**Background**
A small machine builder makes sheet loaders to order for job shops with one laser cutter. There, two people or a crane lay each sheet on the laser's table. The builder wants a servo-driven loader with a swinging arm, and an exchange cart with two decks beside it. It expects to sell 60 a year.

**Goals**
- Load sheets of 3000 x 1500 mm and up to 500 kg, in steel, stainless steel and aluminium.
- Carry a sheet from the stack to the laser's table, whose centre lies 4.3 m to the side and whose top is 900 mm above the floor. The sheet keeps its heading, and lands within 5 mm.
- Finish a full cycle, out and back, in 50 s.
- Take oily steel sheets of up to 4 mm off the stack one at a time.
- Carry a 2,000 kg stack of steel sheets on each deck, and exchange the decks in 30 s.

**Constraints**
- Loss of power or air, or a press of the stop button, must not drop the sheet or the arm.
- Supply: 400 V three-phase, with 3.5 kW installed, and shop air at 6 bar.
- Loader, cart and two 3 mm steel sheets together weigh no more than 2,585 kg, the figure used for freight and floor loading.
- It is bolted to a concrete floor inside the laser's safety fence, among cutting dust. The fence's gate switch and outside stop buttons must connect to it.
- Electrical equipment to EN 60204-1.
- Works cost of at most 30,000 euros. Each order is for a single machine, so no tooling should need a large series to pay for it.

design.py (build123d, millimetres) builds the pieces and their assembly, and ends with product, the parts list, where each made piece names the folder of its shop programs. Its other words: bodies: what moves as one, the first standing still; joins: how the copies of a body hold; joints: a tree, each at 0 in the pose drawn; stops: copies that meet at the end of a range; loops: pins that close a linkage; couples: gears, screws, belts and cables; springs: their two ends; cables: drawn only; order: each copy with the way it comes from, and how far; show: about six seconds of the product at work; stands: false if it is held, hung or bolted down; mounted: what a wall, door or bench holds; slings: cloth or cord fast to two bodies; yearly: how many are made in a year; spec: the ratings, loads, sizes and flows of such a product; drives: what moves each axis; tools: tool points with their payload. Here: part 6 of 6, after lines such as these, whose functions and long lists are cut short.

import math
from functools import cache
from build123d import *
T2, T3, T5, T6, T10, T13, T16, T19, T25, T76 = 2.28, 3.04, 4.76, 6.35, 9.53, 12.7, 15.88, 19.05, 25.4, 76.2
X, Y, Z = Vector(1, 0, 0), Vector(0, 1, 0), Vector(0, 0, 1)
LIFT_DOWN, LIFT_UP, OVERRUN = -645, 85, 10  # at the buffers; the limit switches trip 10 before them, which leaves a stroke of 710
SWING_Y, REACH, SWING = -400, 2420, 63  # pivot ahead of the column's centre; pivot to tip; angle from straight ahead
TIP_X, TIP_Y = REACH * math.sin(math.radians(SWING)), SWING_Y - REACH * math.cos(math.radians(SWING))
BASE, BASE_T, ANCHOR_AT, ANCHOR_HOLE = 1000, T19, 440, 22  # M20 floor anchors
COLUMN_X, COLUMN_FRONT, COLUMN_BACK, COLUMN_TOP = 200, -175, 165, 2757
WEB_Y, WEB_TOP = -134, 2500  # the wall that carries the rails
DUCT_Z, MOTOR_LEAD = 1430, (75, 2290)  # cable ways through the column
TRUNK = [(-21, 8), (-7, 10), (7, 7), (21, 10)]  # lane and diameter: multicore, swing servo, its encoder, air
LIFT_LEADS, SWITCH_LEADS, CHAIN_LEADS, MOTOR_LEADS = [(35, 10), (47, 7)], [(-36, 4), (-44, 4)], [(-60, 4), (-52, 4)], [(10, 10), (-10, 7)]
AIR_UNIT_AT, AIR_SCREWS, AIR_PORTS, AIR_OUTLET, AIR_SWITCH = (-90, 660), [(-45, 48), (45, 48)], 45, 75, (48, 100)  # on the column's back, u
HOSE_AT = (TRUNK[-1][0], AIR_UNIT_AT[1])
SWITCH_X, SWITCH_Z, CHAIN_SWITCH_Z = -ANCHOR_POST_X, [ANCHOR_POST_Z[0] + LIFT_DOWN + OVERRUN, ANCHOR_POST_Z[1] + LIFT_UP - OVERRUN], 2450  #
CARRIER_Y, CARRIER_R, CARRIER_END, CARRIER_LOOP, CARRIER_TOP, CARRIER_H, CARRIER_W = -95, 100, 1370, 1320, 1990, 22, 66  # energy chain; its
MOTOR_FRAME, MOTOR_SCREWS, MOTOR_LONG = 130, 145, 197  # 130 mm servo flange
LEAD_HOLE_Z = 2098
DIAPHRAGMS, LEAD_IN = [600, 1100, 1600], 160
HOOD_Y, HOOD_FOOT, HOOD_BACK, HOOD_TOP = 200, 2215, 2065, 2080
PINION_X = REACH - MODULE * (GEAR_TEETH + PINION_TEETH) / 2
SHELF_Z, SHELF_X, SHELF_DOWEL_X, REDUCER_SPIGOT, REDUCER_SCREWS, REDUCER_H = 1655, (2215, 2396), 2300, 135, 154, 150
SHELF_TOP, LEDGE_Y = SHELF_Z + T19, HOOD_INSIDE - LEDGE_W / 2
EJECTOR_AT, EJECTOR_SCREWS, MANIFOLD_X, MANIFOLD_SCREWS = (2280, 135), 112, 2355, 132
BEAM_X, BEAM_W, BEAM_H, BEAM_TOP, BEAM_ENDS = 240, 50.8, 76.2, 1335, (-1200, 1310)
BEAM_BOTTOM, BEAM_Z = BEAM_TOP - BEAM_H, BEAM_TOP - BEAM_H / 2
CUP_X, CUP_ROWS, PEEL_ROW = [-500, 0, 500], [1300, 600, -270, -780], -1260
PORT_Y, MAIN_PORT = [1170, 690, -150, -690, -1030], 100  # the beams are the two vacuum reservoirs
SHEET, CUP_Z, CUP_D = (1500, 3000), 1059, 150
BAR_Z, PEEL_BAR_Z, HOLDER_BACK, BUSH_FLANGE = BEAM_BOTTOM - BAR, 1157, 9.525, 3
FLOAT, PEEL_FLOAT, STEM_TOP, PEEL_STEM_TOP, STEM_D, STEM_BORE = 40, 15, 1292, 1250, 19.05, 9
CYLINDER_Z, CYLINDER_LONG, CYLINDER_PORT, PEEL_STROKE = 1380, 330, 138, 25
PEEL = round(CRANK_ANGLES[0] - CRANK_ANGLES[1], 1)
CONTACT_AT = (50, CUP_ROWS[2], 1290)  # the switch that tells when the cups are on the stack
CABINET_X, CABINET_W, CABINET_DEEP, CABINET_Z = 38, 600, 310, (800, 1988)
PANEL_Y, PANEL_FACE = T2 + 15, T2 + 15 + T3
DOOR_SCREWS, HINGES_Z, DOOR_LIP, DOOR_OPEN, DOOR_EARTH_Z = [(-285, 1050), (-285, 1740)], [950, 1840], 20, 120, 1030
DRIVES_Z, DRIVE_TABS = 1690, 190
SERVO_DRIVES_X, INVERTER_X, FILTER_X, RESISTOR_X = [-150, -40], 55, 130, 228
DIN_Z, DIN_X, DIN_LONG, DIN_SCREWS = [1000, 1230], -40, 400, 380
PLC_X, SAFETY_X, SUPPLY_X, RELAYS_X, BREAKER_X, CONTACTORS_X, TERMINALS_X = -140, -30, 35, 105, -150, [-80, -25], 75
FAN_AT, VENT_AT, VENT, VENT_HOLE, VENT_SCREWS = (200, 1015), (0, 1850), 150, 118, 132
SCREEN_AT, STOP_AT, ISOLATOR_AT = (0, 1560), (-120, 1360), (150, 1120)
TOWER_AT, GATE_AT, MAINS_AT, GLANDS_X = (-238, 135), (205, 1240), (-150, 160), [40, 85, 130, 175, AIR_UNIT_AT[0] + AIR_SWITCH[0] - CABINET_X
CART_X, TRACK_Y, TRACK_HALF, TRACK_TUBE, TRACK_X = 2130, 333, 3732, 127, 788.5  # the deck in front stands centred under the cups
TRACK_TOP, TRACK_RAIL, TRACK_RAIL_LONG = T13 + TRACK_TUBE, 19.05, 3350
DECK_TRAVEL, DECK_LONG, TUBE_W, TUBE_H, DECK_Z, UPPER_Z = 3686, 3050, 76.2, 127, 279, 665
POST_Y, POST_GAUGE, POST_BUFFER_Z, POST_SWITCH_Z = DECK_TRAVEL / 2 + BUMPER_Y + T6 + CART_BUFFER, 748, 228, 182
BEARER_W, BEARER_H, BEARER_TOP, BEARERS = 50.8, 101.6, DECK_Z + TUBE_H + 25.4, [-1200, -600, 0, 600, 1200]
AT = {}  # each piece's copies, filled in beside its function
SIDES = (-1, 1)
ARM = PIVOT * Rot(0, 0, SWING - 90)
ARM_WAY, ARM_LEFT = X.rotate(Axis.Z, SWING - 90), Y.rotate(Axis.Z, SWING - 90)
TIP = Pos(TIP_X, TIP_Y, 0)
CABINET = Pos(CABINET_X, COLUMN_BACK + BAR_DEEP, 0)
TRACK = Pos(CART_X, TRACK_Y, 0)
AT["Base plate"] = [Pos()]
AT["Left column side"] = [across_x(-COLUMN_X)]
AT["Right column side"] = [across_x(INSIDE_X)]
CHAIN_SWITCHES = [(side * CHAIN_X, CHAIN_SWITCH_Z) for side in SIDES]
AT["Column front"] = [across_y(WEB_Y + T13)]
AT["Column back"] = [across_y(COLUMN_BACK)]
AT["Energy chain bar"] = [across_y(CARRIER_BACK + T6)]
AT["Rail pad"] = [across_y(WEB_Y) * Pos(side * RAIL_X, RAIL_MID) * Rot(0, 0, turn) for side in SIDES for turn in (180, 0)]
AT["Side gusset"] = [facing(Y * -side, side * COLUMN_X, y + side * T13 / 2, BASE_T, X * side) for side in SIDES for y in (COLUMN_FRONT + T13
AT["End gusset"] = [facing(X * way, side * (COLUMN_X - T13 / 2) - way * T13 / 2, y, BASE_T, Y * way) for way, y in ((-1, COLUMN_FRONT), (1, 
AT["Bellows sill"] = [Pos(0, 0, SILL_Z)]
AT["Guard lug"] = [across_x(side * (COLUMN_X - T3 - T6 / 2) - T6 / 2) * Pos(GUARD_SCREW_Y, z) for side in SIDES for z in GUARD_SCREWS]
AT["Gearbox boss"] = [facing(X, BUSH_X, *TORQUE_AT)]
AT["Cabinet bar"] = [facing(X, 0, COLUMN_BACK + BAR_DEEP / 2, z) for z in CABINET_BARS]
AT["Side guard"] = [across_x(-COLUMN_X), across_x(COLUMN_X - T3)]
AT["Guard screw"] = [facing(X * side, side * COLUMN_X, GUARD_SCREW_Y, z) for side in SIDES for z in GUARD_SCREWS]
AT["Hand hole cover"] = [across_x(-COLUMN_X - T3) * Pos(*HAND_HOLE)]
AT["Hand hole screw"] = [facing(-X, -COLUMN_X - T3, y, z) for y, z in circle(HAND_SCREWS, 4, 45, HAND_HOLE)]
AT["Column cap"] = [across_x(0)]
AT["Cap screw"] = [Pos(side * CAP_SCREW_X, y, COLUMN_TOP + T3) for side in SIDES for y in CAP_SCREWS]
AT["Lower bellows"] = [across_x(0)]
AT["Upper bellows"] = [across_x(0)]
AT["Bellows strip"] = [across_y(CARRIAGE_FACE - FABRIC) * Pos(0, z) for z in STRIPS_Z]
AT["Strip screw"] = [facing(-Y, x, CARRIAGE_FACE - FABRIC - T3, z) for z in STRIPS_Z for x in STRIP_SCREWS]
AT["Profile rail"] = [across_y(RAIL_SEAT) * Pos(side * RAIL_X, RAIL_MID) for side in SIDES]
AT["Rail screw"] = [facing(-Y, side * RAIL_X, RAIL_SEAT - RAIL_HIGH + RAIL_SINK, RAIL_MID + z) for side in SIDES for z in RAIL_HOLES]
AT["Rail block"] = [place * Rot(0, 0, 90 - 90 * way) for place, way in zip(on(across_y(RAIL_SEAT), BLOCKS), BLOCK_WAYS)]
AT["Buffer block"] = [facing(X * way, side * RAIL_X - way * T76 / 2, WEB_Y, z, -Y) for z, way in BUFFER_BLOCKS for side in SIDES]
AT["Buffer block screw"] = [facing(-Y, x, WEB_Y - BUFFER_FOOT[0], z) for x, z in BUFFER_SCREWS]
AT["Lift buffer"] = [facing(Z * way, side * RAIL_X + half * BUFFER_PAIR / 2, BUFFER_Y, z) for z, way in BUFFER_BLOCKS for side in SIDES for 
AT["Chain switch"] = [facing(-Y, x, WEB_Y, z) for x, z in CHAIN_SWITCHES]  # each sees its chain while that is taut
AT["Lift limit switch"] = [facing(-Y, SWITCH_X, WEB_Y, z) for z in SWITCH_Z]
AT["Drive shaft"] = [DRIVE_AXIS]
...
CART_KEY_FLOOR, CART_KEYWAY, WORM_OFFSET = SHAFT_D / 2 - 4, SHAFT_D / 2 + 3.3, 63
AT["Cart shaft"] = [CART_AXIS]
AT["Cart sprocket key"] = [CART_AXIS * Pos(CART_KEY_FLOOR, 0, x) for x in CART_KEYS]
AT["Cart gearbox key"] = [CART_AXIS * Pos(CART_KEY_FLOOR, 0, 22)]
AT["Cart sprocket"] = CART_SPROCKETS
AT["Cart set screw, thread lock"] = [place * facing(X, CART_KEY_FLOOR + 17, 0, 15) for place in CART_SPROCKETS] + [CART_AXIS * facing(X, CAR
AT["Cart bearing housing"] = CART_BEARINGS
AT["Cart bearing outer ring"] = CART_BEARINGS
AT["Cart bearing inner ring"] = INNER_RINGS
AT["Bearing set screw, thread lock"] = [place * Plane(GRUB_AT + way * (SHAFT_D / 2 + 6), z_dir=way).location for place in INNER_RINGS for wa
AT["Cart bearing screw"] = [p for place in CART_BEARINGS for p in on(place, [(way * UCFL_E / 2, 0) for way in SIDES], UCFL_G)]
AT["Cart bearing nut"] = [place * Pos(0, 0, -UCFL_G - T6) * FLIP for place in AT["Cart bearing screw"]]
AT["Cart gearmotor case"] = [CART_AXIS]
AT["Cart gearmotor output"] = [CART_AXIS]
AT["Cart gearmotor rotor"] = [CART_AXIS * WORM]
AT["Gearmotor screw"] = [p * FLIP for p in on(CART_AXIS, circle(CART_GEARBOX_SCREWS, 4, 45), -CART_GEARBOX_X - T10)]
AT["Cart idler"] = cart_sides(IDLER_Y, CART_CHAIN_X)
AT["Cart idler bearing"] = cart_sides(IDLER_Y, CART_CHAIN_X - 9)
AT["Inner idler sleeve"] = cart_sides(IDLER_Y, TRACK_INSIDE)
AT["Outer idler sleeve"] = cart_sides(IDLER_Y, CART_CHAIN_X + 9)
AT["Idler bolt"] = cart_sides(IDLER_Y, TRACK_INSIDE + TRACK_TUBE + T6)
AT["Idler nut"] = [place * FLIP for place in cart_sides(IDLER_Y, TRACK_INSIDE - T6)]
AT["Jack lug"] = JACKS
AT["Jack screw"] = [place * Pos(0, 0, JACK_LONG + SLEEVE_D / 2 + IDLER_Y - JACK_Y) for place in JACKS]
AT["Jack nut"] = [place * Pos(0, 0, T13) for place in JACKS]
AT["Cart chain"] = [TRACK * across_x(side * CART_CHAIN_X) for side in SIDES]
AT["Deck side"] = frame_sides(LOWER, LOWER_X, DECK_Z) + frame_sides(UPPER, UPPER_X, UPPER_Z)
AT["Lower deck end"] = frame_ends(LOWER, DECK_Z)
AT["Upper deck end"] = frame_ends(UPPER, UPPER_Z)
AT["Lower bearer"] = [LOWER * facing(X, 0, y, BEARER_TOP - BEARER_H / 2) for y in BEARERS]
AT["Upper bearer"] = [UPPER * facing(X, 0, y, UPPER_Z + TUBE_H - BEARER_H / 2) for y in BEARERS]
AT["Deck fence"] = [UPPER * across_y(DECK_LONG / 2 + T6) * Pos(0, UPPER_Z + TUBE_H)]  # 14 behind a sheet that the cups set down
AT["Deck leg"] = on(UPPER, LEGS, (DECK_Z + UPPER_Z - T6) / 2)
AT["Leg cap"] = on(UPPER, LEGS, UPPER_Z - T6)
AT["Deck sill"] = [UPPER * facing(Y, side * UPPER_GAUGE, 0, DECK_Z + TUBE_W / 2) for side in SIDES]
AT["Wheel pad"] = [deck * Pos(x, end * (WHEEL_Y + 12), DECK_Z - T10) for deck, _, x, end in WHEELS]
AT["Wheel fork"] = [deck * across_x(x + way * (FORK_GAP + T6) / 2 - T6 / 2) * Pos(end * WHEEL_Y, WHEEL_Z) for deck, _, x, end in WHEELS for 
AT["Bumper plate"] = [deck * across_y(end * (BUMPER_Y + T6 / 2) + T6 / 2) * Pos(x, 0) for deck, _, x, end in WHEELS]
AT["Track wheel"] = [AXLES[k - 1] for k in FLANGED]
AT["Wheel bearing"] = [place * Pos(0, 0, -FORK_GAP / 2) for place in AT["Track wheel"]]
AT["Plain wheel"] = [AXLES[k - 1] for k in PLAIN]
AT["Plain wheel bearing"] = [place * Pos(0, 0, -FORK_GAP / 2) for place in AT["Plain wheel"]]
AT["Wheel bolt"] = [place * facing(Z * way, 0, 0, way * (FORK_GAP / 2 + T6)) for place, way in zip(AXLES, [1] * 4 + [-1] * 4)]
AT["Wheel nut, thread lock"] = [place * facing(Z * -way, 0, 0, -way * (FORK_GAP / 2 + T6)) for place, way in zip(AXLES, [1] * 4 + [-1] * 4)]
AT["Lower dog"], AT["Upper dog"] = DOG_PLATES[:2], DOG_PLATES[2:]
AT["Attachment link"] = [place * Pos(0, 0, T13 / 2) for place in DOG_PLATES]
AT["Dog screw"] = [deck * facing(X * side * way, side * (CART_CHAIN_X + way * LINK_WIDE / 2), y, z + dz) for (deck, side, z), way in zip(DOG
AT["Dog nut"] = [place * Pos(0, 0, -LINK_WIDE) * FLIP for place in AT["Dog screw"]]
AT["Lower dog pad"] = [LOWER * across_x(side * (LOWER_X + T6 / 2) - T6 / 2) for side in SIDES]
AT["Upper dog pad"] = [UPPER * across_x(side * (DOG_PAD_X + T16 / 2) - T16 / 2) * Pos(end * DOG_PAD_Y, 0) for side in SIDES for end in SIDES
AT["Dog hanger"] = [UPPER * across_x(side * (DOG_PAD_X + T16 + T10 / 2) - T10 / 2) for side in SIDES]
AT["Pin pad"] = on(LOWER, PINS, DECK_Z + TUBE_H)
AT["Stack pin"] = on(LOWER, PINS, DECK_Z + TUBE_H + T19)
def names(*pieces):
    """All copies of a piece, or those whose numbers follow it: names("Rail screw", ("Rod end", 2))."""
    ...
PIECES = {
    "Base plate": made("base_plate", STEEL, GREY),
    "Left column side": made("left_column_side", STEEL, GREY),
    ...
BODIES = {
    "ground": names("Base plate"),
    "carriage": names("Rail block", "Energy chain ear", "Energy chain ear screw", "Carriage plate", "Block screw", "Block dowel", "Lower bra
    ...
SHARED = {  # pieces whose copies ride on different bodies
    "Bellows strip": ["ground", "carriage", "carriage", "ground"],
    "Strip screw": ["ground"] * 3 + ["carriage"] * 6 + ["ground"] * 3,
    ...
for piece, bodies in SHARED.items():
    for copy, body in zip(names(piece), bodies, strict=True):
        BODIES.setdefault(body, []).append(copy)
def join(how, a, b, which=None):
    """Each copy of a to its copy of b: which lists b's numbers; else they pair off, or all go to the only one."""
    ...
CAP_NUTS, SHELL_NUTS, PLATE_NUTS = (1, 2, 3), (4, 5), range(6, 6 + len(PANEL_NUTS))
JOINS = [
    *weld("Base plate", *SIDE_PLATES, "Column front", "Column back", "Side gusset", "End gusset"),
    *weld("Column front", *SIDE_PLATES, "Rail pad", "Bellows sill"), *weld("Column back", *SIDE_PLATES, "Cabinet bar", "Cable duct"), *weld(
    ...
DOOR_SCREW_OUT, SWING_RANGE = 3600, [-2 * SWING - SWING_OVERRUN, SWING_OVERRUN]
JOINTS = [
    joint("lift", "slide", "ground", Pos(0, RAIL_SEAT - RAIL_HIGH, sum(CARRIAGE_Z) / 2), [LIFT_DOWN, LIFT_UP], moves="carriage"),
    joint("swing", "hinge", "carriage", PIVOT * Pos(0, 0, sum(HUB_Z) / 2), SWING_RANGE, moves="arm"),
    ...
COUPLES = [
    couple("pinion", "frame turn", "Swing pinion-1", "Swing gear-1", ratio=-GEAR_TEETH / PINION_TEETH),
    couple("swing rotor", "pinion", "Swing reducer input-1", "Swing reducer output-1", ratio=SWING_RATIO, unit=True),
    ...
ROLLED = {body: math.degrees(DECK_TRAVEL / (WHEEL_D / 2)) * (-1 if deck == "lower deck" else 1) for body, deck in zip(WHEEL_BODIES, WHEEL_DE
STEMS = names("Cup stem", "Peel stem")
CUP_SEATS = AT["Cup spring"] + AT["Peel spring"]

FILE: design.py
STOPS = [
    {"joint": "door", "at": 0, "between": ["Cabinet door-1", "Door seal-1"]}, {"joint": "door", "at": -DOOR_OPEN, "between": ["Hinge socket half-1", "Hinge pin half-1"]},
    {"joint": "lift", "at": LIFT_DOWN, "between": ["Stop lug-1", "Lift buffer-1"]}, {"joint": "lift", "at": LIFT_UP, "between": ["Stop lug-3", "Lift buffer-5"]},
    *[{"joint": "swing", "at": end, "between": [f"Striker-{k}", f"Swing buffer-{k}"]} for k, end in enumerate(SWING_RANGE, 1)],
    {"joint": "lower deck", "at": 0, "between": ["Bumper plate-1", "Cart buffer-1"]}, {"joint": "lower deck", "at": DECK_TRAVEL, "between": ["Bumper plate-2", "Cart buffer-3"]},
    *[{"joint": body, "at": 0, "between": [nut, guide]} for body, nut, guide in zip(CUP_BODIES, names("Stem nut"), names("Stem holder") + names("Peel bar") * 3)],
    *[{"joint": body, "at": FLOAT if "Cup" in stem else PEEL_FLOAT, "between": [stem, bush]} for body, stem, bush in zip(CUP_BODIES, STEMS, names("Stem bush"))],
]
SPRINGS = [
    {"copy": spring, "from": [body, list(seat.position)], "to": [base, list(bush.position - Z * BUSH_FLANGE)]}
    for spring, body, base, seat, bush in zip(names("Cup spring", "Peel spring"), CUP_BODIES, SHARED["Stem bush"], CUP_SEATS, AT["Stem bush"])
]


# ---- Order of assembly
def put(way, travel, *pieces):
    """One step for each piece named."""
    return [{"put": names(piece), "from": list(way), "travel": travel} for piece in pieces]


def singly(way, travel, *pieces):
    return [{"put": [copy], "from": list(way), "travel": travel} for copy in names(*pieces)]


def axial(travel, *pieces, way=1):
    """Each copy comes in along its own z axis, together with the like copies of the other pieces."""
    first = names(pieces[0])
    return [{"put": list(copies), "from": list(Plane(AT[copy.rpartition("-")[0]][int(copy.rpartition("-")[2]) - 1]).z_dir * way), "travel": travel} for copy, copies in zip(first, zip(*map(names, pieces)))]


def unit(way, travel, *pieces):
    return [{"put": names(*pieces), "from": list(way), "travel": travel}]


def group(name, way, travel, *steps):
    return [{"group": name, "steps": [s for part in steps for s in part]}, {"put": ["@" + name], "from": list(way), "travel": travel}]


def wound(piece):
    """A chain is laid round its wheels and closed by its connecting links."""
    return [{"put": [copy], "in_place": "wound"} for copy in names(piece)]


def beam_steps(name, k, side):
    a, b = 2 * k - 1, 2 * k
    return group(name.lower(), -Z, 200, put(Z, 100, name), axial(50, ("Beam cap", a, b)), put(-X, 60, ("Beam lug", 4 * k - 3, 4 * k - 2)), put(X, 80, ("Beam lug", 4 * k - 1, 4 * k), ("Peel boss", k + 2)),
                 put(Z, 60, ("Ear pad", k), ("Cylinder ear", k)), axial(40, ("Flow valve", *[n for n, port in enumerate(PORTS[:-2], 1) if port[0] == side])), axial(40, ("Beam fitting", k)))


def cross_bar_steps(k):
    four, three = range(4 * k - 3, 4 * k + 1), range(3 * k - 2, 3 * k + 1)
    return group(f"cross bar {k}", -Z, 200, put(Z, 100, ("Cross bar", k), ("Clamp post", *four), *["Switch bracket"] * (k == 3)),
                 *[group(f"holder {n}", Z, 80, put(Z, 50, ("Stem holder", n)), put(-Z, 60, ("Stem bush", n))) for n in three], put(-Y, 40, ("Holder knob", *three)))


def idler_steps(k):
    pair = (2 * k - 1, 2 * k)
    return group(f"idler shaft {k}", Z, 450, put(Z, 100, ("Idler shaft", k)), put(Y, 40, ("Idler key", *pair)), axial(150, ("Idler sprocket", *pair)), axial(60, ("Idler bearing inner", *pair), ("Idler bearing outer", *pair)))


def earth_steps(k):
    return [s for piece in ("Earth stud", "Earth lug", "Earth lock washer", "Earth nut") for s in axial(30, (piece, k))]


def running_gear(deck):
    four, two = range(4 * deck - 3, 4 * deck + 1), (2 * deck - 1, 2 * deck)
    wheels = [s for wheel, bearing in (("Track wheel", "Wheel bearing"), ("Plain wheel", "Plain wheel bearing")) for k in two for s in unit(-Z, 150, (wheel, k), (bearing, k))]
    links = put(-Z, 30, ("Attachment link", *two)) + axial(30, ("Dog screw", *four)) + axial(10, ("Dog nut", *four))
    return wheels + axial(90, ("Wheel bolt", *four)) + axial(40, ("Wheel nut, thread lock", *four)) + links


ORDER = [
    # The column is welded and straightened. Its pads are stitched on last, from a jig that keeps them true within their grinding stock; then it is ground, drilled and painted.
    *put(Z, 100, "Base plate", "Column front"), *put(-X, 100, "Left column side"), *put(X, 100, "Right column side"), *put(Y, 100, "Energy chain bar", "Column back", "Cabinet bar", "Cable duct"),
    *put(-Y, 200, "Bellows sill", "Guard lug", ("End gusset", 1, 2)), *put(Y, 200, ("End gusset", 3, 4)), *put(-X, 200, ("Side gusset", 1, 2)), *put(X, 200, ("Side gusset", 3, 4), "Gearbox boss"),
    *put(-Y, 200, ("Rail pad", 1, 3), ("Rail pad", 2, 4)), *earth_steps(3),
    # Rails and lift drive
    *put(-Y, 150, "Profile rail", "Rail screw"), *put(Z, 1430, ("Rail block", 1, 4), ("Rail block", 2, 5), ("Rail block", 3, 6)),
    *put(-Y, 150, "Lift limit switch", "Chain switch"), {"put": names("Energy chain"), "in_place": "threaded"}, *put(Y, 250, "Energy chain screw"),
    *group("take-up", -Y, 300, put(Z, 50, "Take-up strap"), put(Y, 100, "Take-up lug"), put(X, 150, "Take-up axle"), axial(50, "Return sprocket", "Return bearing"), axial(60, "Return screw, thread lock")), *put(-Y, 100, "Take-up washer", "Take-up screw"),
    *put(-Z, 80, "Draw screw, thread lock"), *put(-Y, 150, "Buffer block", "Buffer block screw"), *axial(14, "Lift buffer"),
    *idler_steps(2), *idler_steps(1), *axial(100, "Idler cartridge"), *axial(40, "Idler cartridge screw"),
    *group("drive shaft", Z, 300, put(Z, 100, "Drive shaft"), put(Y, 40, "Sprocket key"), axial(350, "Drive sprocket"), axial(40, "Sprocket set screw, thread lock"), axial(250, "Drive bearing inner", "Drive bearing outer")),
    *axial(100, "End cartridge"), *axial(250, "Through cartridge"), *axial(40, "Drive cartridge screw"), *axial(30, ("Grease nipple", 1)), *put(Y, 150, "Gearbox key"), *put(X, 40, "Motor cable clamp", ("Cable clamp screw", 3, 4)),
    *group("lift gearbox", X, 200, unit(Z, 50, "Lift gearbox case", "Lift gearbox output", "Lift gearbox input"), put(-X, 40, "Torque arm", "Gearbox screw", "Torque bush")),
    *put(X, 60, "Torque screw, thread lock", "Shaft washer", "Shaft screw, thread lock"), *unit(-Z, 100, "Lift servo stator", "Lift servo rotor"), *put(-Z, 260, "Lift servo screw"),
    # Carriage
    *group("carriage", -Y, 300, put(Z, 100, "Carriage plate"), put(-Y, 300, "Lower bracket", "Upper bracket", "Carriage rib", "Lower gusset", "Upper gusset", "Swing stop"), put(Y, 100, "Stop lug", "Anchor post"), put(Z, 100, "Anchor yoke"),
           group("return bar", Y, 100, put(Y, 50, "Return bar", "Return ear")), put(-Y, 50, "Return bar screw", "Swing buffer", ("Grease nipple", *range(2, 8))), put(Y, 100, "Energy chain ear", "Energy chain ear screw"),
           *[group(f"anchor {k}", Z, 100, put(Z, 50, ("Anchor bolt", k)), put(-Z, 100, ("Anchor lock nut", k))) for k in (1, 2)], put(-Z, 60, "Anchor nut")),
    *put(-Y, 60, "Block screw", "Block dowel"), *put(-Y, 300, ("Trunk cable clamp", 1), ("Cable clamp screw", 5, 6)), *wound("Lift chain"), *group("column cap", Z, 100, put(Z, 50, "Column cap"), put(Y, 20, ("Clinch nut", *CAP_NUTS))), *put(Z, 30, "Cap screw"),
    *put(-Y, 30, "Lower bellows", "Upper bellows", "Bellows strip", "Strip screw"), *put(-X, 60, ("Side guard", 1), "Hand hole cover"), *put(X, 15, ("Side guard", 2)), *axial(12, "Guard screw"), *axial(30, "Hand hole screw"),
    # Arm
    *group("arm", ARM_WAY, 400, put(Z, 100, "Arm bottom", "Diaphragm"), put(-ARM_LEFT, 100, ("Arm side", 1)), put(ARM_LEFT, 100, ("Arm side", 2)), put(-ARM_WAY, 100, "Root plate"), put(-ARM_LEFT, 100, ("Striker", 1)), put(ARM_LEFT, 100, ("Striker", 2)), put(Z, 100, "Arm top"), put(ARM_WAY, 100, "Bulkhead", "Housing floor", "Housing sill"),
           group("near housing side", -ARM_LEFT, 100, put(Z, 50, ("Housing side", 1)), put(ARM_LEFT, 50, ("Ledge", 1))), group("far housing side", ARM_LEFT, 100, put(Z, 50, ("Housing side", 2)), put(-ARM_LEFT, 50, ("Ledge", 2))),
           group("hub", -ARM_WAY, 100, put(Z, 100, "Arm hub"), put(-Z, 100, ("Hub lug", 1)), put(Z, 100, ("Hub lug", 2))),
           axial(100, ("Pivot bearing cup", 1), ("Pivot bearing cone", 1)), put(Z, 400, "Pivot sleeve"), axial(100, ("Pivot bearing cup", 2), ("Pivot bearing cone", 2)), axial(50, "Pivot seal"), put(-Z, 80, "Pivot spacer"),
           put(Z, 40, ("Trunk cable clamp", 2), ("Cable clamp screw", 7, 8))),

    *put(Z, 560, "Pivot shaft"), *put(-Z, 120, "Pivot cap", "Pivot screw"),
    # Tip bearing, pedestal and swing drive
    *group("tip bearing", -Z, 100, put(Z, 50, "Bearing ring"), unit(-Z, 80, "Slewing bearing outer", "Slewing bearing inner"), put(-Z, 60, "Slewing screw"), axial(30, ("Grease nipple", 8))), *put(Z, 80, "Ring screw"),
    *group("pedestal", -Z, 100, put(Z, 50, "Pedestal plate", "Pedestal neck", "Pedestal rib", "Pedestal disc"), put(X, 100, "Lever rib", "Pedestal lever")), *put(Z, 600, "Swing gear"), *put(Z, 160, "Gear screw", "Flag screw, thread lock"),
    *group("swing drive", Z, 500, put(Z, 50, "Drive shelf"), unit(Z, 120, "Swing reducer case", "Swing reducer output", "Swing reducer input"), put(Z, 200, "Reducer screw"), put(-Z, 100, "Swing pinion", "Pinion screw, thread lock", "Swing limit switch"), put(Z, 30, ("Grease nipple", 9)),
           unit(Z, 100, "Swing servo stator", "Swing servo rotor"), put(Z, 260, "Swing servo screw"), put(Z, 30, "Ejector", "Valve terminal", "Valve screw")), *put(ARM_WAY, 40, "Shelf jack screw, thread lock"), *put(Z, 80, "Shelf washer", "Shelf screw", "Shelf dowel"),
    *put(-Z, 30, ("Rod spacer", 1)), *put(Z, 30, ("Rod spacer", 2)),
    *group("tie rod", ARM_LEFT, 200, put(Z, 50, "Tie rod"), axial(50, "Rod shank", way=-1),
           *[group(f"rod end {k}", ARM_WAY * way, 60, unit(Z, 50, ("Rod end", k), ("Rod end ball", k)), axial(50, ("Rod lock nut", k))) for k, way in enumerate(SIDES, 1)]), *axial(90, "Rod pin"), *axial(35, "Rod pin washer"), *axial(35, "Rod pin nut, thread lock"),
    # Vacuum frame
    *beam_steps("Left beam", 1, -1), *beam_steps("Right beam", 2, 1), *put(Z, 50, "Pedestal screw"), *[s for k in range(1, 5) for s in cross_bar_steps(k)], *put(Z, 40, "Clamp strap", "Clamp screw"),
    *[s for k, crank in enumerate(CRANKS, 1) for s in group(crank, -Y, 200, put(Z, 50, ("Crank bridge", k), ("Cylinder ear", k + 2)), put(-X, 30, ("Peel crank", 2 * k - 1)), put(X, 30, ("Peel crank", 2 * k)))],
    *group("peel bar", -Z, 150, put(Z, 50, "Peel bar", "Peel hanger"), axial(80, ("Peel boss", 1, 2)), put(-Z, 60, ("Stem bush", 13, 14, 15))), *axial(120, "Peel pivot"), *axial(30, "Peel pivot nut"), *axial(25, "Tube plug"),
    *[s for k in (1, 2) for s in unit(Z, 80, ("Peel cylinder", k), ("Peel piston", k))], *axial(50, "Cylinder pin"), *axial(20, "Cylinder pin nut"),
    *axial(70, "Contact switch"), *put(-Z, 250, "Cup stem", "Peel stem", "Cup spring", "Peel spring", "Suction cup", "Bellows suction cup"), *put(Z, 40, "Stem nut", "Stem lock nut", "Cup valve"),
    *put(ARM_WAY + Z, 300, "Housing cover"), *axial(30, "Housing front screw"), *put(Z, 30, "Housing top screw"),
    *group("carriage cover", -Y, 400, put(Z, 50, "Cover band", "Cover lid")), *put(Z, 30, "Cover screw"),
    # Cabinet
    *group("cabinet", Y, 200, put(Z, 50, "Cabinet floor"), earth_steps(1), group("shell", Z, 50, put(Z, 50, "Cabinet shell"), singly(-Y, 20, ("Clinch nut", *SHELL_NUTS))), put(Z, 50, "Cabinet roof"), put(Y, 50, "Door sill"), put(X, 30, "Hinge pin half"), axial(70, "Signal tower"), axial(50, "Cable gland"), axial(50, "Mains connector"), axial(40, "Gate connector"),
           axial(40, ("Panel nut", *range(3, 11))), put(Y, 350, "Panel spacer"), group("panel", Y, 350, put(Y, 50, "Mounting panel"), put(-Y, 20, ("Clinch nut", *PLATE_NUTS))), axial(80, "Filter fan"), [{"put": names("Fan screw"), "path": [list(X * 70), list(Y * 300)]}]), *put(Y, 60, "Cabinet screw"),
    *put(Y, 350, "Servo drive", "Cart inverter", "Mains filter", "Braking resistor", "Unit screw, thread lock", "DIN rail", "DIN rail screw", "PLC", "Safety relay", "Power supply", "Brake relays", "Circuit breaker", "Contactor", "Terminal strip"),
    *put(Y, 350, "Cabinet cable clamp", ("Cable clamp screw", 1, 2), "Door seal"), *put(Y, 150, "Hose clamp", ("Cable clamp screw", 9, 10), "Air unit", "Air unit screw, thread lock"),
    {"group": "door", "steps": [*put(Y, 80, "Cabinet door"), *put(X, 30, "Hinge socket half"), *earth_steps(2), *put(Y, 80, "Outlet filter", "Touch screen", "Emergency stop", "Main switch"), *put(-Y, 70, "Door unit screw", ("Panel nut", 1, 2))]},
    {"put": ["@door"], "path": [list(Z * 26), list(Y * 150)]}, *put(Y, 30, "Door screw"),
    # Cart
    *group("track", Z, 100, put(Z, 200, "Track foot"), singly(Z, 200, "Track tube"), put(Z, 200, "Track tie", "Gearmotor plate", "Front cheek", "Rear cheek", "Track end plate", "Cheek plate", "Stop post", "Jack lug"), singly(Z, 100, "Track rail"), earth_steps(4)),
    *axial(40, "Cart buffer"), *axial(50, "Cart limit switch"),
    *unit(X, 150, "Cart gearmotor case", "Cart gearmotor output", "Cart gearmotor rotor"), *axial(40, "Gearmotor screw"), *put(Z, 150, "Cart sprocket"),
    *group("cart shaft", X, 1900, put(Z, 50, "Cart shaft"), put(Y, 30, "Cart sprocket key", "Cart gearbox key")), *axial(25, "Cart set screw, thread lock"), *axial(70, "Cart bearing housing", "Cart bearing outer ring", "Cart bearing inner ring"), *axial(45, "Cart bearing screw"), *axial(20, "Cart bearing nut"), *axial(20, "Bearing set screw, thread lock"),
    *[s for k in (1, 2) for s in unit(Z, 150, ("Cart idler", k), ("Cart idler bearing", k))], *put(Z, 150, "Inner idler sleeve", "Outer idler sleeve"), *axial(180, "Idler bolt"), *axial(40, "Idler nut"), *put(Y, 80, "Jack nut", "Jack screw"),
    *group("lower deck", Z, 120, put(Z, 200, ("Deck side", 1, 2), "Lower deck end", "Lower bearer", "Pin pad"), put(-Z, 100, ("Wheel pad", 1, 2, 3, 4), ("Wheel fork", *range(1, 9)), ("Bumper plate", 1, 2, 3, 4), "Lower dog pad", "Lower dog"), running_gear(1), put(Z, 30, "Stack pin")),
    *group("upper deck", Z, 120, put(Z, 200, ("Deck side", 3, 4), "Upper deck end", "Upper bearer", "Deck fence"),
           put(-Z, 150, "Leg cap", "Deck leg", "Deck sill", ("Wheel pad", 5, 6, 7, 8), ("Wheel fork", *range(9, 17)), ("Bumper plate", 5, 6, 7, 8), "Dog hanger", "Upper dog pad", "Upper dog"), running_gear(2)),
    *wound("Cart chain"), *put(Z, 150, ("Sheet", 2)), *put(-Z, 150, ("Sheet", 1)),
]


# ---- Cables and hoses
def cable(d, finish, *corners):
    """Straight from corner to corner, each (body, point), with fixed bends of 3.2 diameters' radius unless a corner names its own."""
    points = [corner[1] for corner in corners]
    ways = [(b - a).normalized() for a, b in zip(points, points[1:])]
    through = [(corners[0][0], points[0], ways[0])]
    for (body, point, *radius), before, after in zip(corners[1:], ways, ways[1:]):
        back = (radius or [3.2 * d])[0] * math.tan(math.radians(before.get_angle(after)) / 2)
        through += [(body, p, way) for p, way in ((point - before * back, before), (point + after * back, after)) if (p - through[-1][1]).length > 1]
    through.append((corners[-1][0], points[-1], ways[-1]))
    return {"d": d, "finish": finish, "through": [[body, list(p), list(way)] for body, p, way in through]}


def via(body, place, *points):
    return [(body, (place * Pos(*point)).position) for point in points]


POWER, SIGNAL, EARTH, AIR, VACUUM, HOSE = "black rubber", "grey plastic", "green plastic", "blue plastic", "red plastic", "black plastic"
WORLD = Pos()
SWING_DRIVE, LIFT_DRIVE = [(x, PANEL_FACE + 180, DRIVES_Z - 42) for x in SERVO_DRIVES_X]  # the faces that the leads plug into
INVERTER, FILTER, RESISTOR = [(x, PANEL_FACE + deep, DRIVES_Z - 42) for x, deep in ((INVERTER_X, 150), (FILTER_X, 95), (RESISTOR_X, 50))]
PLC, SAFETY, SUPPLY, RELAYS = [(x, PANEL_FACE + deep, DIN_Z[1]) for x, deep in ((PLC_X, 90), (SAFETY_X, 115), (SUPPLY_X, 115), (RELAYS_X, 75))]
BREAKER, CONTACTOR_1, CONTACTOR_2, TERMINALS = [(x, PANEL_FACE + deep, DIN_Z[0]) for x, deep in ((BREAKER_X, 75), (CONTACTORS_X[0], 95), (CONTACTORS_X[1], 95), (TERMINALS_X, 50))]
SCREEN, STOP, ISOLATOR = [(x, DOOR_FACE - back, z) for (x, z), back in ((SCREEN_AT, 35), (STOP_AT, 45), (ISOLATOR_AT, 55))]
LANES, WIRING_Y, ARM_LANE_Z, FLOOR_RUN, HINGE_LANE, LOOP, UNDER_BEAM = [x for x, _ in TRUNK], 234, 1900, 4335, 255, 180, BEAM_BOTTOM - 24
RISER_Y, WALL_LANE = 110, -60  # inside the column
CROSSING_Y, CROSSING_IN, CROSSING_Z = (70, 20), 30, [DUCT_Z + 40, DUCT_Z + 60]  # the limit switches' leads step in and up, to pass midway between the lift chains


def lead(unit, dx=0, dz=0, y=WIRING_Y):
    """From a unit's terminal to the plane in which the cabinet's wiring runs."""
    return via("ground", CABINET, (unit[0] + dx, unit[1], unit[2] + dz), (unit[0] + dx, y, unit[2] + dz))


def link(d, finish, a, b, y=WIRING_Y):
    return cable(d, finish, *lead(*a, y=y), *lead(*b, y=y)[::-1])


def past_hinge(y, z):
    """A loop that hangs beside the hinge, and twists as the door opens."""
    return via("ground", CABINET, (HINGE_LANE - 70, y, z - LOOP), (HINGE_LANE, y, z - LOOP)) + via("door", CABINET, (HINGE_LANE, y, z))


def to_door(y, unit, dx=0, dz=0):
    x, z = unit[0] + dx, unit[2] + dz
    return past_hinge(y, z) + via("door", CABINET, (x, y, z), (x, unit[1], z))


def cup_hose(body, valve, seat, port, cup):
    """From a cup's valve to its beam; if that is the far one, it passes under the near one."""
    side, way, y = port
    under = [(way * 360, y, BEAM_Z), (way * 305, y, UNDER_BEAM), (side * 105, y, UNDER_BEAM)] if cup[0] * side < 0 else []
    return cable(8, HOSE, *via(body, valve, (24, 0, 12), (75, 0, 12)), *via("frame", TIP, *under), *via("frame", seat, (0, 0, 65), (0, 0, 18)))


def to_duct(x, *terminal, y=WIRING_Y):
    return lead(*terminal, y=y) + via("ground", CABINET, (x - CABINET_X, y, DUCT_Z))


def trunk(x):
    """Through the column and the energy chain, over the pivot and along the inside of the arm."""
    fixed, moving, loop = CARRIER_Y + CARRIER_R, CARRIER_Y - CARRIER_R, CARRIER_LOOP - CARRIER_R
    return [("ground", Vector(x, fixed, DUCT_Z)), *[("ground", Vector(x, y, loop), CARRIER_R) for y in (fixed, moving)], *via("carriage", WORLD, (x, moving, LEAD_HOLE_Z), (x, SWING_Y + 40, LEAD_HOLE_Z)),
            *via("arm", ARM, (60, x, LEAD_HOLE_Z), (LEAD_IN, x, LEAD_HOLE_Z), (LEAD_IN, x, ARM_LANE_Z), (HOOD_BACK - 200, x, ARM_LANE_Z))]


def to_terminal(side):
    return via("arm", ARM, (HOOD_BACK - 40, side * 82, 1860), (MANIFOLD_X - 40, side * 82, 1860), (MANIFOLD_X, side * 29, 1860), (MANIFOLD_X, side * 29, SHELF_TOP + 72))


def to_cart(gland, dx, lane, *terminal):
    """Out of the cabinet's floor, and along the ground to the cart's far end."""
    x, y = GLANDS_X[gland] + dx, MAINS_AT[1]
    return [*lead(*terminal), *via("ground", CABINET, (x, WIRING_Y, 930), (x, y, 870), (x, y, BASE_T + 6), (x, 330, BASE_T + 6), (x, 400, 5)), *via("ground", WORLD, (x + CABINET_X, FLOOR_RUN + lane, 5))]


SERVO_X, PLUGS_Z = PINION_X - MOTOR_FRAME / 2 - 22, [SHELF_TOP + REDUCER_H + z for z in (130, 178)]
LIFT_PLUGS = [(LIFT_GEARBOX * GEARBOX_MOTOR * Pos(0, MOTOR_FRAME / 2 + 22, -z)).position for z in (130, 178)]
CART_BOX = (CART_AXIS * Pos(175, WORM_OFFSET, 90)).position
TO_LUG = [(65, 0, 60), (65, 0, 4.5), (24, 0, 4.5)]
# Supply rails
#   400 V, three phases, 16 A: mains connector, main switch, breaker C16, two contactors in series, filter, then both servo drives and the inverter.
#   24 V 10 A: the power supply behind the breaker, through the terminal strip's fuses to PLC, screen, safety relay, valves, fan and tower.
#   24 V for the brakes, 3 A: from the safety relay's 5 A fuse by 2 x 0.75 mm2 (5 mm), and only through two of its contacts in series, to the brake relays.
#   Air 6 bar: the air unit outside the cabinet, then a 10 mm hose to the valve terminal in the tip housing. Its pressure switch: PLC, 4 mm.
# Loads, their drivers and cables
#   Lift servo, 3.4 A, 10 A peak, and swing servo, 2.3 A, 7 A peak: each a servo drive of 5 A, 15 A peak; 4 x 1.5 + 2 x 0.75 mm2 (10 mm), of which the pair feeds the 24 V brake
#     from the brake relays. Their absolute encoders: the same drives, 7 mm. The lift drive feeds the braking resistor.
#     The resistor's thermal switch: in series with one channel of the safety relay, 4 mm, so that it drops the contactors.
#   Cart motor, 2 A, with its brake: the inverter and the third brake relay, 9 mm. Its encoder: PLC, 6 mm.
#   Two lift limit switches: the lift drive's limit inputs, 4 mm each. Two chain switches and two cart limit switches: PLC inputs, 4 mm each.
#     The PLC moves the decks only while the frame is up or swung away, and lowers the frame only on a deck that stands at its end.
#   Two ejectors with their vacuum switches, the contact switch and the separator's valve: PLC, by the 8 mm multicore to the valve terminal.
#     Two more of its cores take the swing's limit switches on to the swing drive's limit inputs.
#     The lift waits for 0.8 bar of vacuum, at which a cup holds 1270 N; under 500 kg the hardest worked carries 600 N. If a whole circuit fails, the other keeps the sheet
#     with little to spare, and the PLC sets it down.
#   Emergency stop: both channels of the safety relay, which drops the contactors, the drives' safe torque off and the brakes' supply. The check valves keep the vacuum.
#     The loader and its cart work inside the laser's fence; its gate switch and the stop buttons outside it are in series with this button, through the gate connector.
#   Leads in the energy chain are of the kind made for it.
CABLES = [
    cable(8, SIGNAL, *to_duct(LANES[0], PLC, 60, 12, y=160), *trunk(LANES[0]), *to_terminal(-1)),
    cable(10, POWER, *to_duct(LANES[1], SWING_DRIVE, -10, -20), *trunk(LANES[1]), *via("arm", ARM, (HOOD_BACK - 80, 0, PLUGS_Z[0]), (SERVO_X, 0, PLUGS_Z[0]))),
    cable(7, SIGNAL, *to_duct(LANES[2], SWING_DRIVE, 10, -20), *trunk(LANES[2]), *via("arm", ARM, (HOOD_BACK - 80, 7, 1970), (SERVO_X - 68, 7, 1970), (SERVO_X - 22, 0, PLUGS_Z[1]), (SERVO_X, 0, PLUGS_Z[1]))),
    cable(10, AIR, *via("ground", AIR_PLACE, (-AIR_OUTLET, 0, AIR_PORTS)), *via("ground", Pos(LANES[3], 0, 0), (0, COLUMN_BACK + AIR_PORTS, HOSE_AT[1]), (0, RISER_Y, HOSE_AT[1]), (0, RISER_Y, DUCT_Z)), *trunk(LANES[3]), *to_terminal(1)),
    *[cable(d, finish, *to_duct(x, LIFT_DRIVE, -dz, -20), *via("ground", Pos(0, *MOTOR_LEAD), (x, 0, DUCT_Z - MOTOR_LEAD[1]), (x, 0, dz), (COLUMN_X + 30, 0, dz)), *via("ground", WORLD, (plug.X, MOTOR_LEAD[0], plug.Z), plug))
      for (x, d), (dz, _), finish, plug in zip(LIFT_LEADS, MOTOR_LEADS, (POWER, SIGNAL), LIFT_PLUGS)],
    *[cable(d, SIGNAL, *to_duct(x, LIFT_DRIVE, x + 40, -31, y=210), *via("ground", WORLD, (x, CROSSING_Y[0], DUCT_Z), (x + CROSSING_IN, CROSSING_Y[1], over), (x + CROSSING_IN, WALL_LANE, over),
                                                                          (SWITCH_X, WALL_LANE, over), (SWITCH_X, WALL_LANE, z), (SWITCH_X, WEB_Y + 35, z))) for (x, d), over, z in zip(SWITCH_LEADS, CROSSING_Z, SWITCH_Z)],
    *[cable(d, SIGNAL, *to_duct(x, PLC, x + 96, 12, y=160), *via("ground", WORLD, (x, RISER_Y, DUCT_Z), (at / 4, RISER_Y, DUCT_Z + 170), (at / 4, WALL_LANE, DUCT_Z + 270), (at / 4, WALL_LANE, z), (at, WALL_LANE, z), (at, WEB_Y + 35, z)))
      for (x, d), (at, z) in zip(CHAIN_LEADS, CHAIN_SWITCHES)],
    # Tip housing and vacuum frame
    *[c for side, cylinder, place in zip(SIDES, PIN_BODIES, CYLINDERS) for c in (
        cable(8, AIR, *via("arm", ARM, (MANIFOLD_X, side * 48, SHELF_TOP + 72), (MANIFOLD_X, side * 48, 1810), (EJECTOR_AT[0] + 33, side * EJECTOR_AT[1], 1810), (EJECTOR_AT[0] + 33, side * EJECTOR_AT[1], SHELF_TOP + 102))),
        cable(4, SIGNAL, *via("arm", ARM, (MANIFOLD_X, side * 58, 1710), (MANIFOLD_X, side * EJECTOR_AT[1], 1710), (EJECTOR_AT[0] + 48, side * EJECTOR_AT[1], 1710))),
        cable(8, VACUUM, *via("arm", ARM, (EJECTOR_AT[0] + 5, side * EJECTOR_AT[1], SHELF_TOP + 102), (EJECTOR_AT[0] + 5, side * EJECTOR_AT[1], 1835), (REACH, side * EJECTOR_AT[1], 1835), (REACH, side * 30, 1835), (REACH, side * 30, GEAR_TOP)),
              *via("frame", TIP, (side * 30, 20, NECK_Z + 40), (side * 30, 20, BEAM_Z), (side * 130, MAIN_PORT, BEAM_Z), (side * (BEAM_X - BEAM_W / 2 - 18), MAIN_PORT, BEAM_Z))),
        cable(6, HOSE, *via("arm", ARM, (MANIFOLD_X, side * 10, SHELF_TOP + 72), (MANIFOLD_X, side * 10, 1790), (REACH + 25, side * 10, 1790), (REACH + 25, side * 10, GEAR_TOP)),
              *via("frame", TIP, (side * 12, -30, NECK_Z + 40), (side * 12, -30, 1322), (side * 180, -120, 1322), (side * 180, -960, 1322)),
              *via(cylinder, place, (72, 0, CYLINDER_PORT), (41, 0, CYLINDER_PORT))))],
    *[cable(4, SIGNAL, *via("arm", ARM, (x, y, SHELF_Z + 35), (x, y, 1725), (MANIFOLD_X + 45, side * 40, 1725), (MANIFOLD_X + 15, side * 40, 1725))) for side, (x, y) in zip(SIDES, SWING_SWITCHES)],
    *map(cup_hose, CUP_BODIES, VALVE_SEATS, PORT_SEATS, PORTS, CUPS + PEEL_CUPS),
    cable(4, SIGNAL, *via("arm", ARM, (MANIFOLD_X + 15, 0, 1715), (REACH + 48, 0, 1715), (REACH + 48, 0, GEAR_TOP)),
          *via("frame", TIP, (35, -35, NECK_Z + 40), (35, -35, 1322), (CONTACT_AT[0] + 65, -130, 1322), (CONTACT_AT[0] + 65, *CONTACT_AT[1:]), (CONTACT_AT[0] + 35, *CONTACT_AT[1:]))),
    # Cart: along the floor to the track's far end
    *[cable(d, finish, *to_cart(gland, 0, lane, *terminal), *via("ground", Pos(CART_BOX.X, 0, 0), (90 + lane, FLOOR_RUN + lane, 5), (90 + lane, CART_BOX.Y + dy, 5), (90 + lane, CART_BOX.Y + dy, CART_BOX.Z), (0, CART_BOX.Y + dy, CART_BOX.Z)))
      for d, finish, gland, lane, dy, terminal in ((9, SIGNAL, 0, 30, 20, (INVERTER, -8, -22)), (6, SIGNAL, 1, 18, -20, (PLC, 20, -12)))],
    *[cable(4, SIGNAL, *to_cart(2, end * 2.5, -end * 4, PLC, 48 + end * 8, -12), *via("ground", WORLD, (CART_X - 635 - end * 4, FLOOR_RUN - end * 4, 5)),
            *via("ground", TRACK, (-635 - end * 4, end * (POST_Y + 70), 5), (-635 - end * 4, end * (POST_Y + 70), POST_SWITCH_Z), (-POST_GAUGE, end * (POST_Y + 70), POST_SWITCH_Z), (-POST_GAUGE, end * (POST_Y + 35), POST_SWITCH_Z))) for end in SIDES],
    # Inside the cabinet
    cable(8, POWER, *via("ground", CABINET, (*MAINS_AT, CABINET_Z[0] - T2 + 25), (*MAINS_AT, 880)), *to_door(215, ISOLATOR, 0, -4.5)),
    cable(8, POWER, *lead(BREAKER, -12, 10, 200), *to_door(200, ISOLATOR, 0, 4.5)), link(8, POWER, (BREAKER, 0, -12), (CONTACTOR_1, -10, -10), 150), link(8, POWER, (CONTACTOR_1, 5, -10), (CONTACTOR_2, 10, -10), 150),
    link(8, POWER, (CONTACTOR_2, 10, 10), (FILTER, 0, -24), 180), *[link(7, POWER, (FILTER, 0, dz), (drive, -10, dz)) for drive, dz in ((SWING_DRIVE, 24), (LIFT_DRIVE, 12), (INVERTER, 0))],
    link(6, POWER, (BREAKER, 14, 10), (SUPPLY, -15, -15), 170), link(6, POWER, (LIFT_DRIVE, 10, 2), (RESISTOR,), 250), link(5, POWER, (SUPPLY, 15, -15), (TERMINALS, -20, 6), 160),
    link(4, SIGNAL, (TERMINALS, -50, 6), (PLC, -10, -12), 190), link(5, POWER, (TERMINALS, -40, 6), (SAFETY, 10, -15), 200),
    link(6, POWER, (SAFETY, 16, 0), (RELAYS, 10, -10), 165),  # the brakes' only supply, and the relays' feedback
    cable(6, SIGNAL, *via("ground", CABINET, (GATE_AT[0], 25, GATE_AT[1]), (GATE_AT[0], 185, GATE_AT[1])), *lead(SAFETY, 2, 0, 185)[::-1]),
    *[link(4, SIGNAL, (SAFETY, dx, dz), load, y) for dx, dz, load, y in ((-12, -15, (CONTACTOR_1, -8, 10), 160), (-2, -15, (CONTACTOR_2, -8, 10), 160), (-4, 15, (SWING_DRIVE, 14, -6), 220), (5, 15, (LIFT_DRIVE, -14, -6), 220), (14, 15, (INVERTER, 10, -12), 220))],
    *[link(4, SIGNAL, (PLC, dx, 12), load, y) for dx, load, y in ((-60, (SWING_DRIVE, 0, 8), 255), (-36, (RELAYS, -15, -10), 175), (-24, (SAFETY, -14, 0), 155))],
    *[cable(4, SIGNAL, *lead(*source, y), *to_door(y, *load)) for source, load, y in (((TERMINALS, 0, 6), (SCREEN, 40, -60), 235), ((SAFETY, -14, 15), (STOP,), 245), ((PLC, -48, 12), (SCREEN, -40, -50), 255))],
    link(4, SIGNAL, (SWING_DRIVE, 12, 14), (LIFT_DRIVE, 0, 26), 220), link(4, SIGNAL, (LIFT_DRIVE, 14, 24), (INVERTER, 0, 22), 220),
    *[link(4, SIGNAL, (RELAYS, dx, 10), (drive, 0, -8), 262) for dx, drive in ((-15, SWING_DRIVE), (0, LIFT_DRIVE), (15, INVERTER))],
    link(4, SIGNAL, (RESISTOR, 0, -20), (SAFETY, -7, -7), 270),
    cable(4, SIGNAL, *lead(TERMINALS, -40, -6, FAN_AT[0]), *via("ground", CABINET, (-200, FAN_AT[0] + 55, FAN_AT[1] - 30), (50 - HALF_W, FAN_AT[0] + 55, FAN_AT[1] - 30))),
    cable(5, SIGNAL, *lead(PLC, -68, -4, TOWER_AT[1]), *via("ground", CABINET, (*TOWER_AT, DUCT_Z), (*TOWER_AT, CABINET_Z[1] + T2 - 20))),
    cable(4, SIGNAL, *to_cart(4, 0, 0, PLC, -12, 12)[:4], *via("ground", CABINET, (GLANDS_X[4], MAINS_AT[1], AIR_UNIT_AT[1])), *via("ground", AIR_PLACE, (-AIR_SWITCH[0], 0, AIR_SWITCH[1]))),
    # Earth: from the mains connector to the earth terminals, and from there to the studs on cabinet, door, column and track; each motor has its earth core
    cable(4, EARTH, *via("ground", CABINET, (MAINS_AT[0], MAINS_AT[1] - 7, CABINET_Z[0] - T2 + 25), (MAINS_AT[0], MAINS_AT[1] - 7, 850), (TERMINALS_X + 30, 110, 930)), *lead(TERMINALS, 30, -6, 110)[::-1]),
    cable(4, EARTH, *lead(TERMINALS, 42, -6, 110), *via("ground", EARTHS[0], *TO_LUG)),
    cable(4, EARTH, *lead(TERMINALS, 54, -6, 110), *past_hinge(CABINET_DEEP - TO_LUG[0][2], DOOR_EARTH_Z), *via("door", EARTHS[1], *TO_LUG[1:])),
    cable(4, EARTH, *to_cart(3, -2.5, 0, TERMINALS, 42, 6)[:4], *via("ground", CABINET, (GLANDS_X[3] - 2.5, MAINS_AT[1], 730)), *via("ground", EARTHS[2], *TO_LUG)),
    cable(4, EARTH, *to_cart(3, 2.5, -14, TERMINALS, 54, 6), *via("ground", WORLD, (CART_X - 335, FLOOR_RUN - 14, 5)), *via("ground", EARTHS[3], (65, 65, 5 - TRACK_TOP), (65, 65, 60), *TO_LUG)),
]
product = {
    "name": "Servo swing-arm sheet loader robot",
    "yearly": 60,
    "pieces": PIECES,
    "bodies": BODIES,
    "joins": JOINS + [["Lower bellows-1", "Bellows strip-2", "clamp"], ["Upper bellows-1", "Bellows strip-3", "clamp"]] + join("rests", ("Sheet", 2), "Lower bearer"),
    "joints": JOINTS,
    "loops": [{"between": ["tie rod", "frame"], "at": list(ROD_PINS[1].position), "axis": list(Z)},
              {"between": ["right crank", "peel bar"], "at": list(PEEL_PIVOTS[1].position), "axis": list(X)},
              *[{"between": [body, crank], "at": list(place.position), "axis": list(X)} for body, crank, place in zip(PIN_BODIES[2:], CRANKS, CYLINDER_PINS[2:])]],
    "couples": COUPLES,
    "stops": STOPS,
    "springs": SPRINGS,
    "slings": [[bellows, "ground", "carriage"] for bellows in names("Lower bellows", "Upper bellows")],
    "drives": [
        {"joint": "lift", "by": ["Lift servo stator-1", "Lift servo rotor-1"], "rated": 14400, "peak": 26000, "speed": 91, "brake": True},  # the drive limits the peak to what the gearbox bears
        {"joint": "swing", "by": ["Swing servo stator-1", "Swing servo rotor-1"], "rated": 1600, "peak": 3200, "speed": 19.6, "brake": True},  # through frame and tie rod; the drive limits the torque to what the reducer bears
        {"joint": "lower deck", "by": ["Cart gearmotor case-1", "Cart gearmotor rotor-1"], "rated": 3100, "peak": 6000, "speed": 157, "brake": True},
        {"joint": "peel", "by": ["Peel cylinder-1", "Peel piston-1"], "rated": 47, "peak": 47, "speed": 40},  # 570 N on a lever of 83; the second cylinder, on the same valve, gives as much again
    ],
    "tools": [{"on": "Suction cup-8", "at": [TIP_X, TIP_Y + CUP_ROWS[2], CUP_Z], "payload_kg": 500}],
    "cables": CABLES,
    "order": ORDER,
    "show": [
        {"move": {"lift": BEARER_TOP + 2 * T3 - CUP_Z}, "seconds": 1}, {"move": {"peel": PEEL, "peel bar": PEEL}, "seconds": 0.5}, {"move": {"lift": LIFT_UP - OVERRUN, "peel": 0, "peel bar": 0}, "seconds": 1}, {"move": {"swing": -2 * SWING}, "seconds": 2},
        {"move": {"lift": -300, "lower deck": DECK_TRAVEL} | ROLLED, "seconds": 1.5}, {"move": {"lift": 0}, "seconds": 0.6}, {"move": {"swing": 0}, "seconds": 1.7},
    ],
    "stands": False,
    "mounted": names("Base plate", "Track foot"),
    "spec": {
        "grams": 2_585_000,
        "volts": 400, "watts": 3500,
        "flows": [{"of": "air", "bar": 0.8, "in": list((PORT_SEATS[cup] * Pos(0, 0, 10)).position), "out": list((PORT_SEATS[main] * Pos(0, 0, 10)).position), "bore": 5} for cup, main in ((1, -2), (0, -1))],  # through each beam; it is a vacuum of 0.8 bar
    },
}
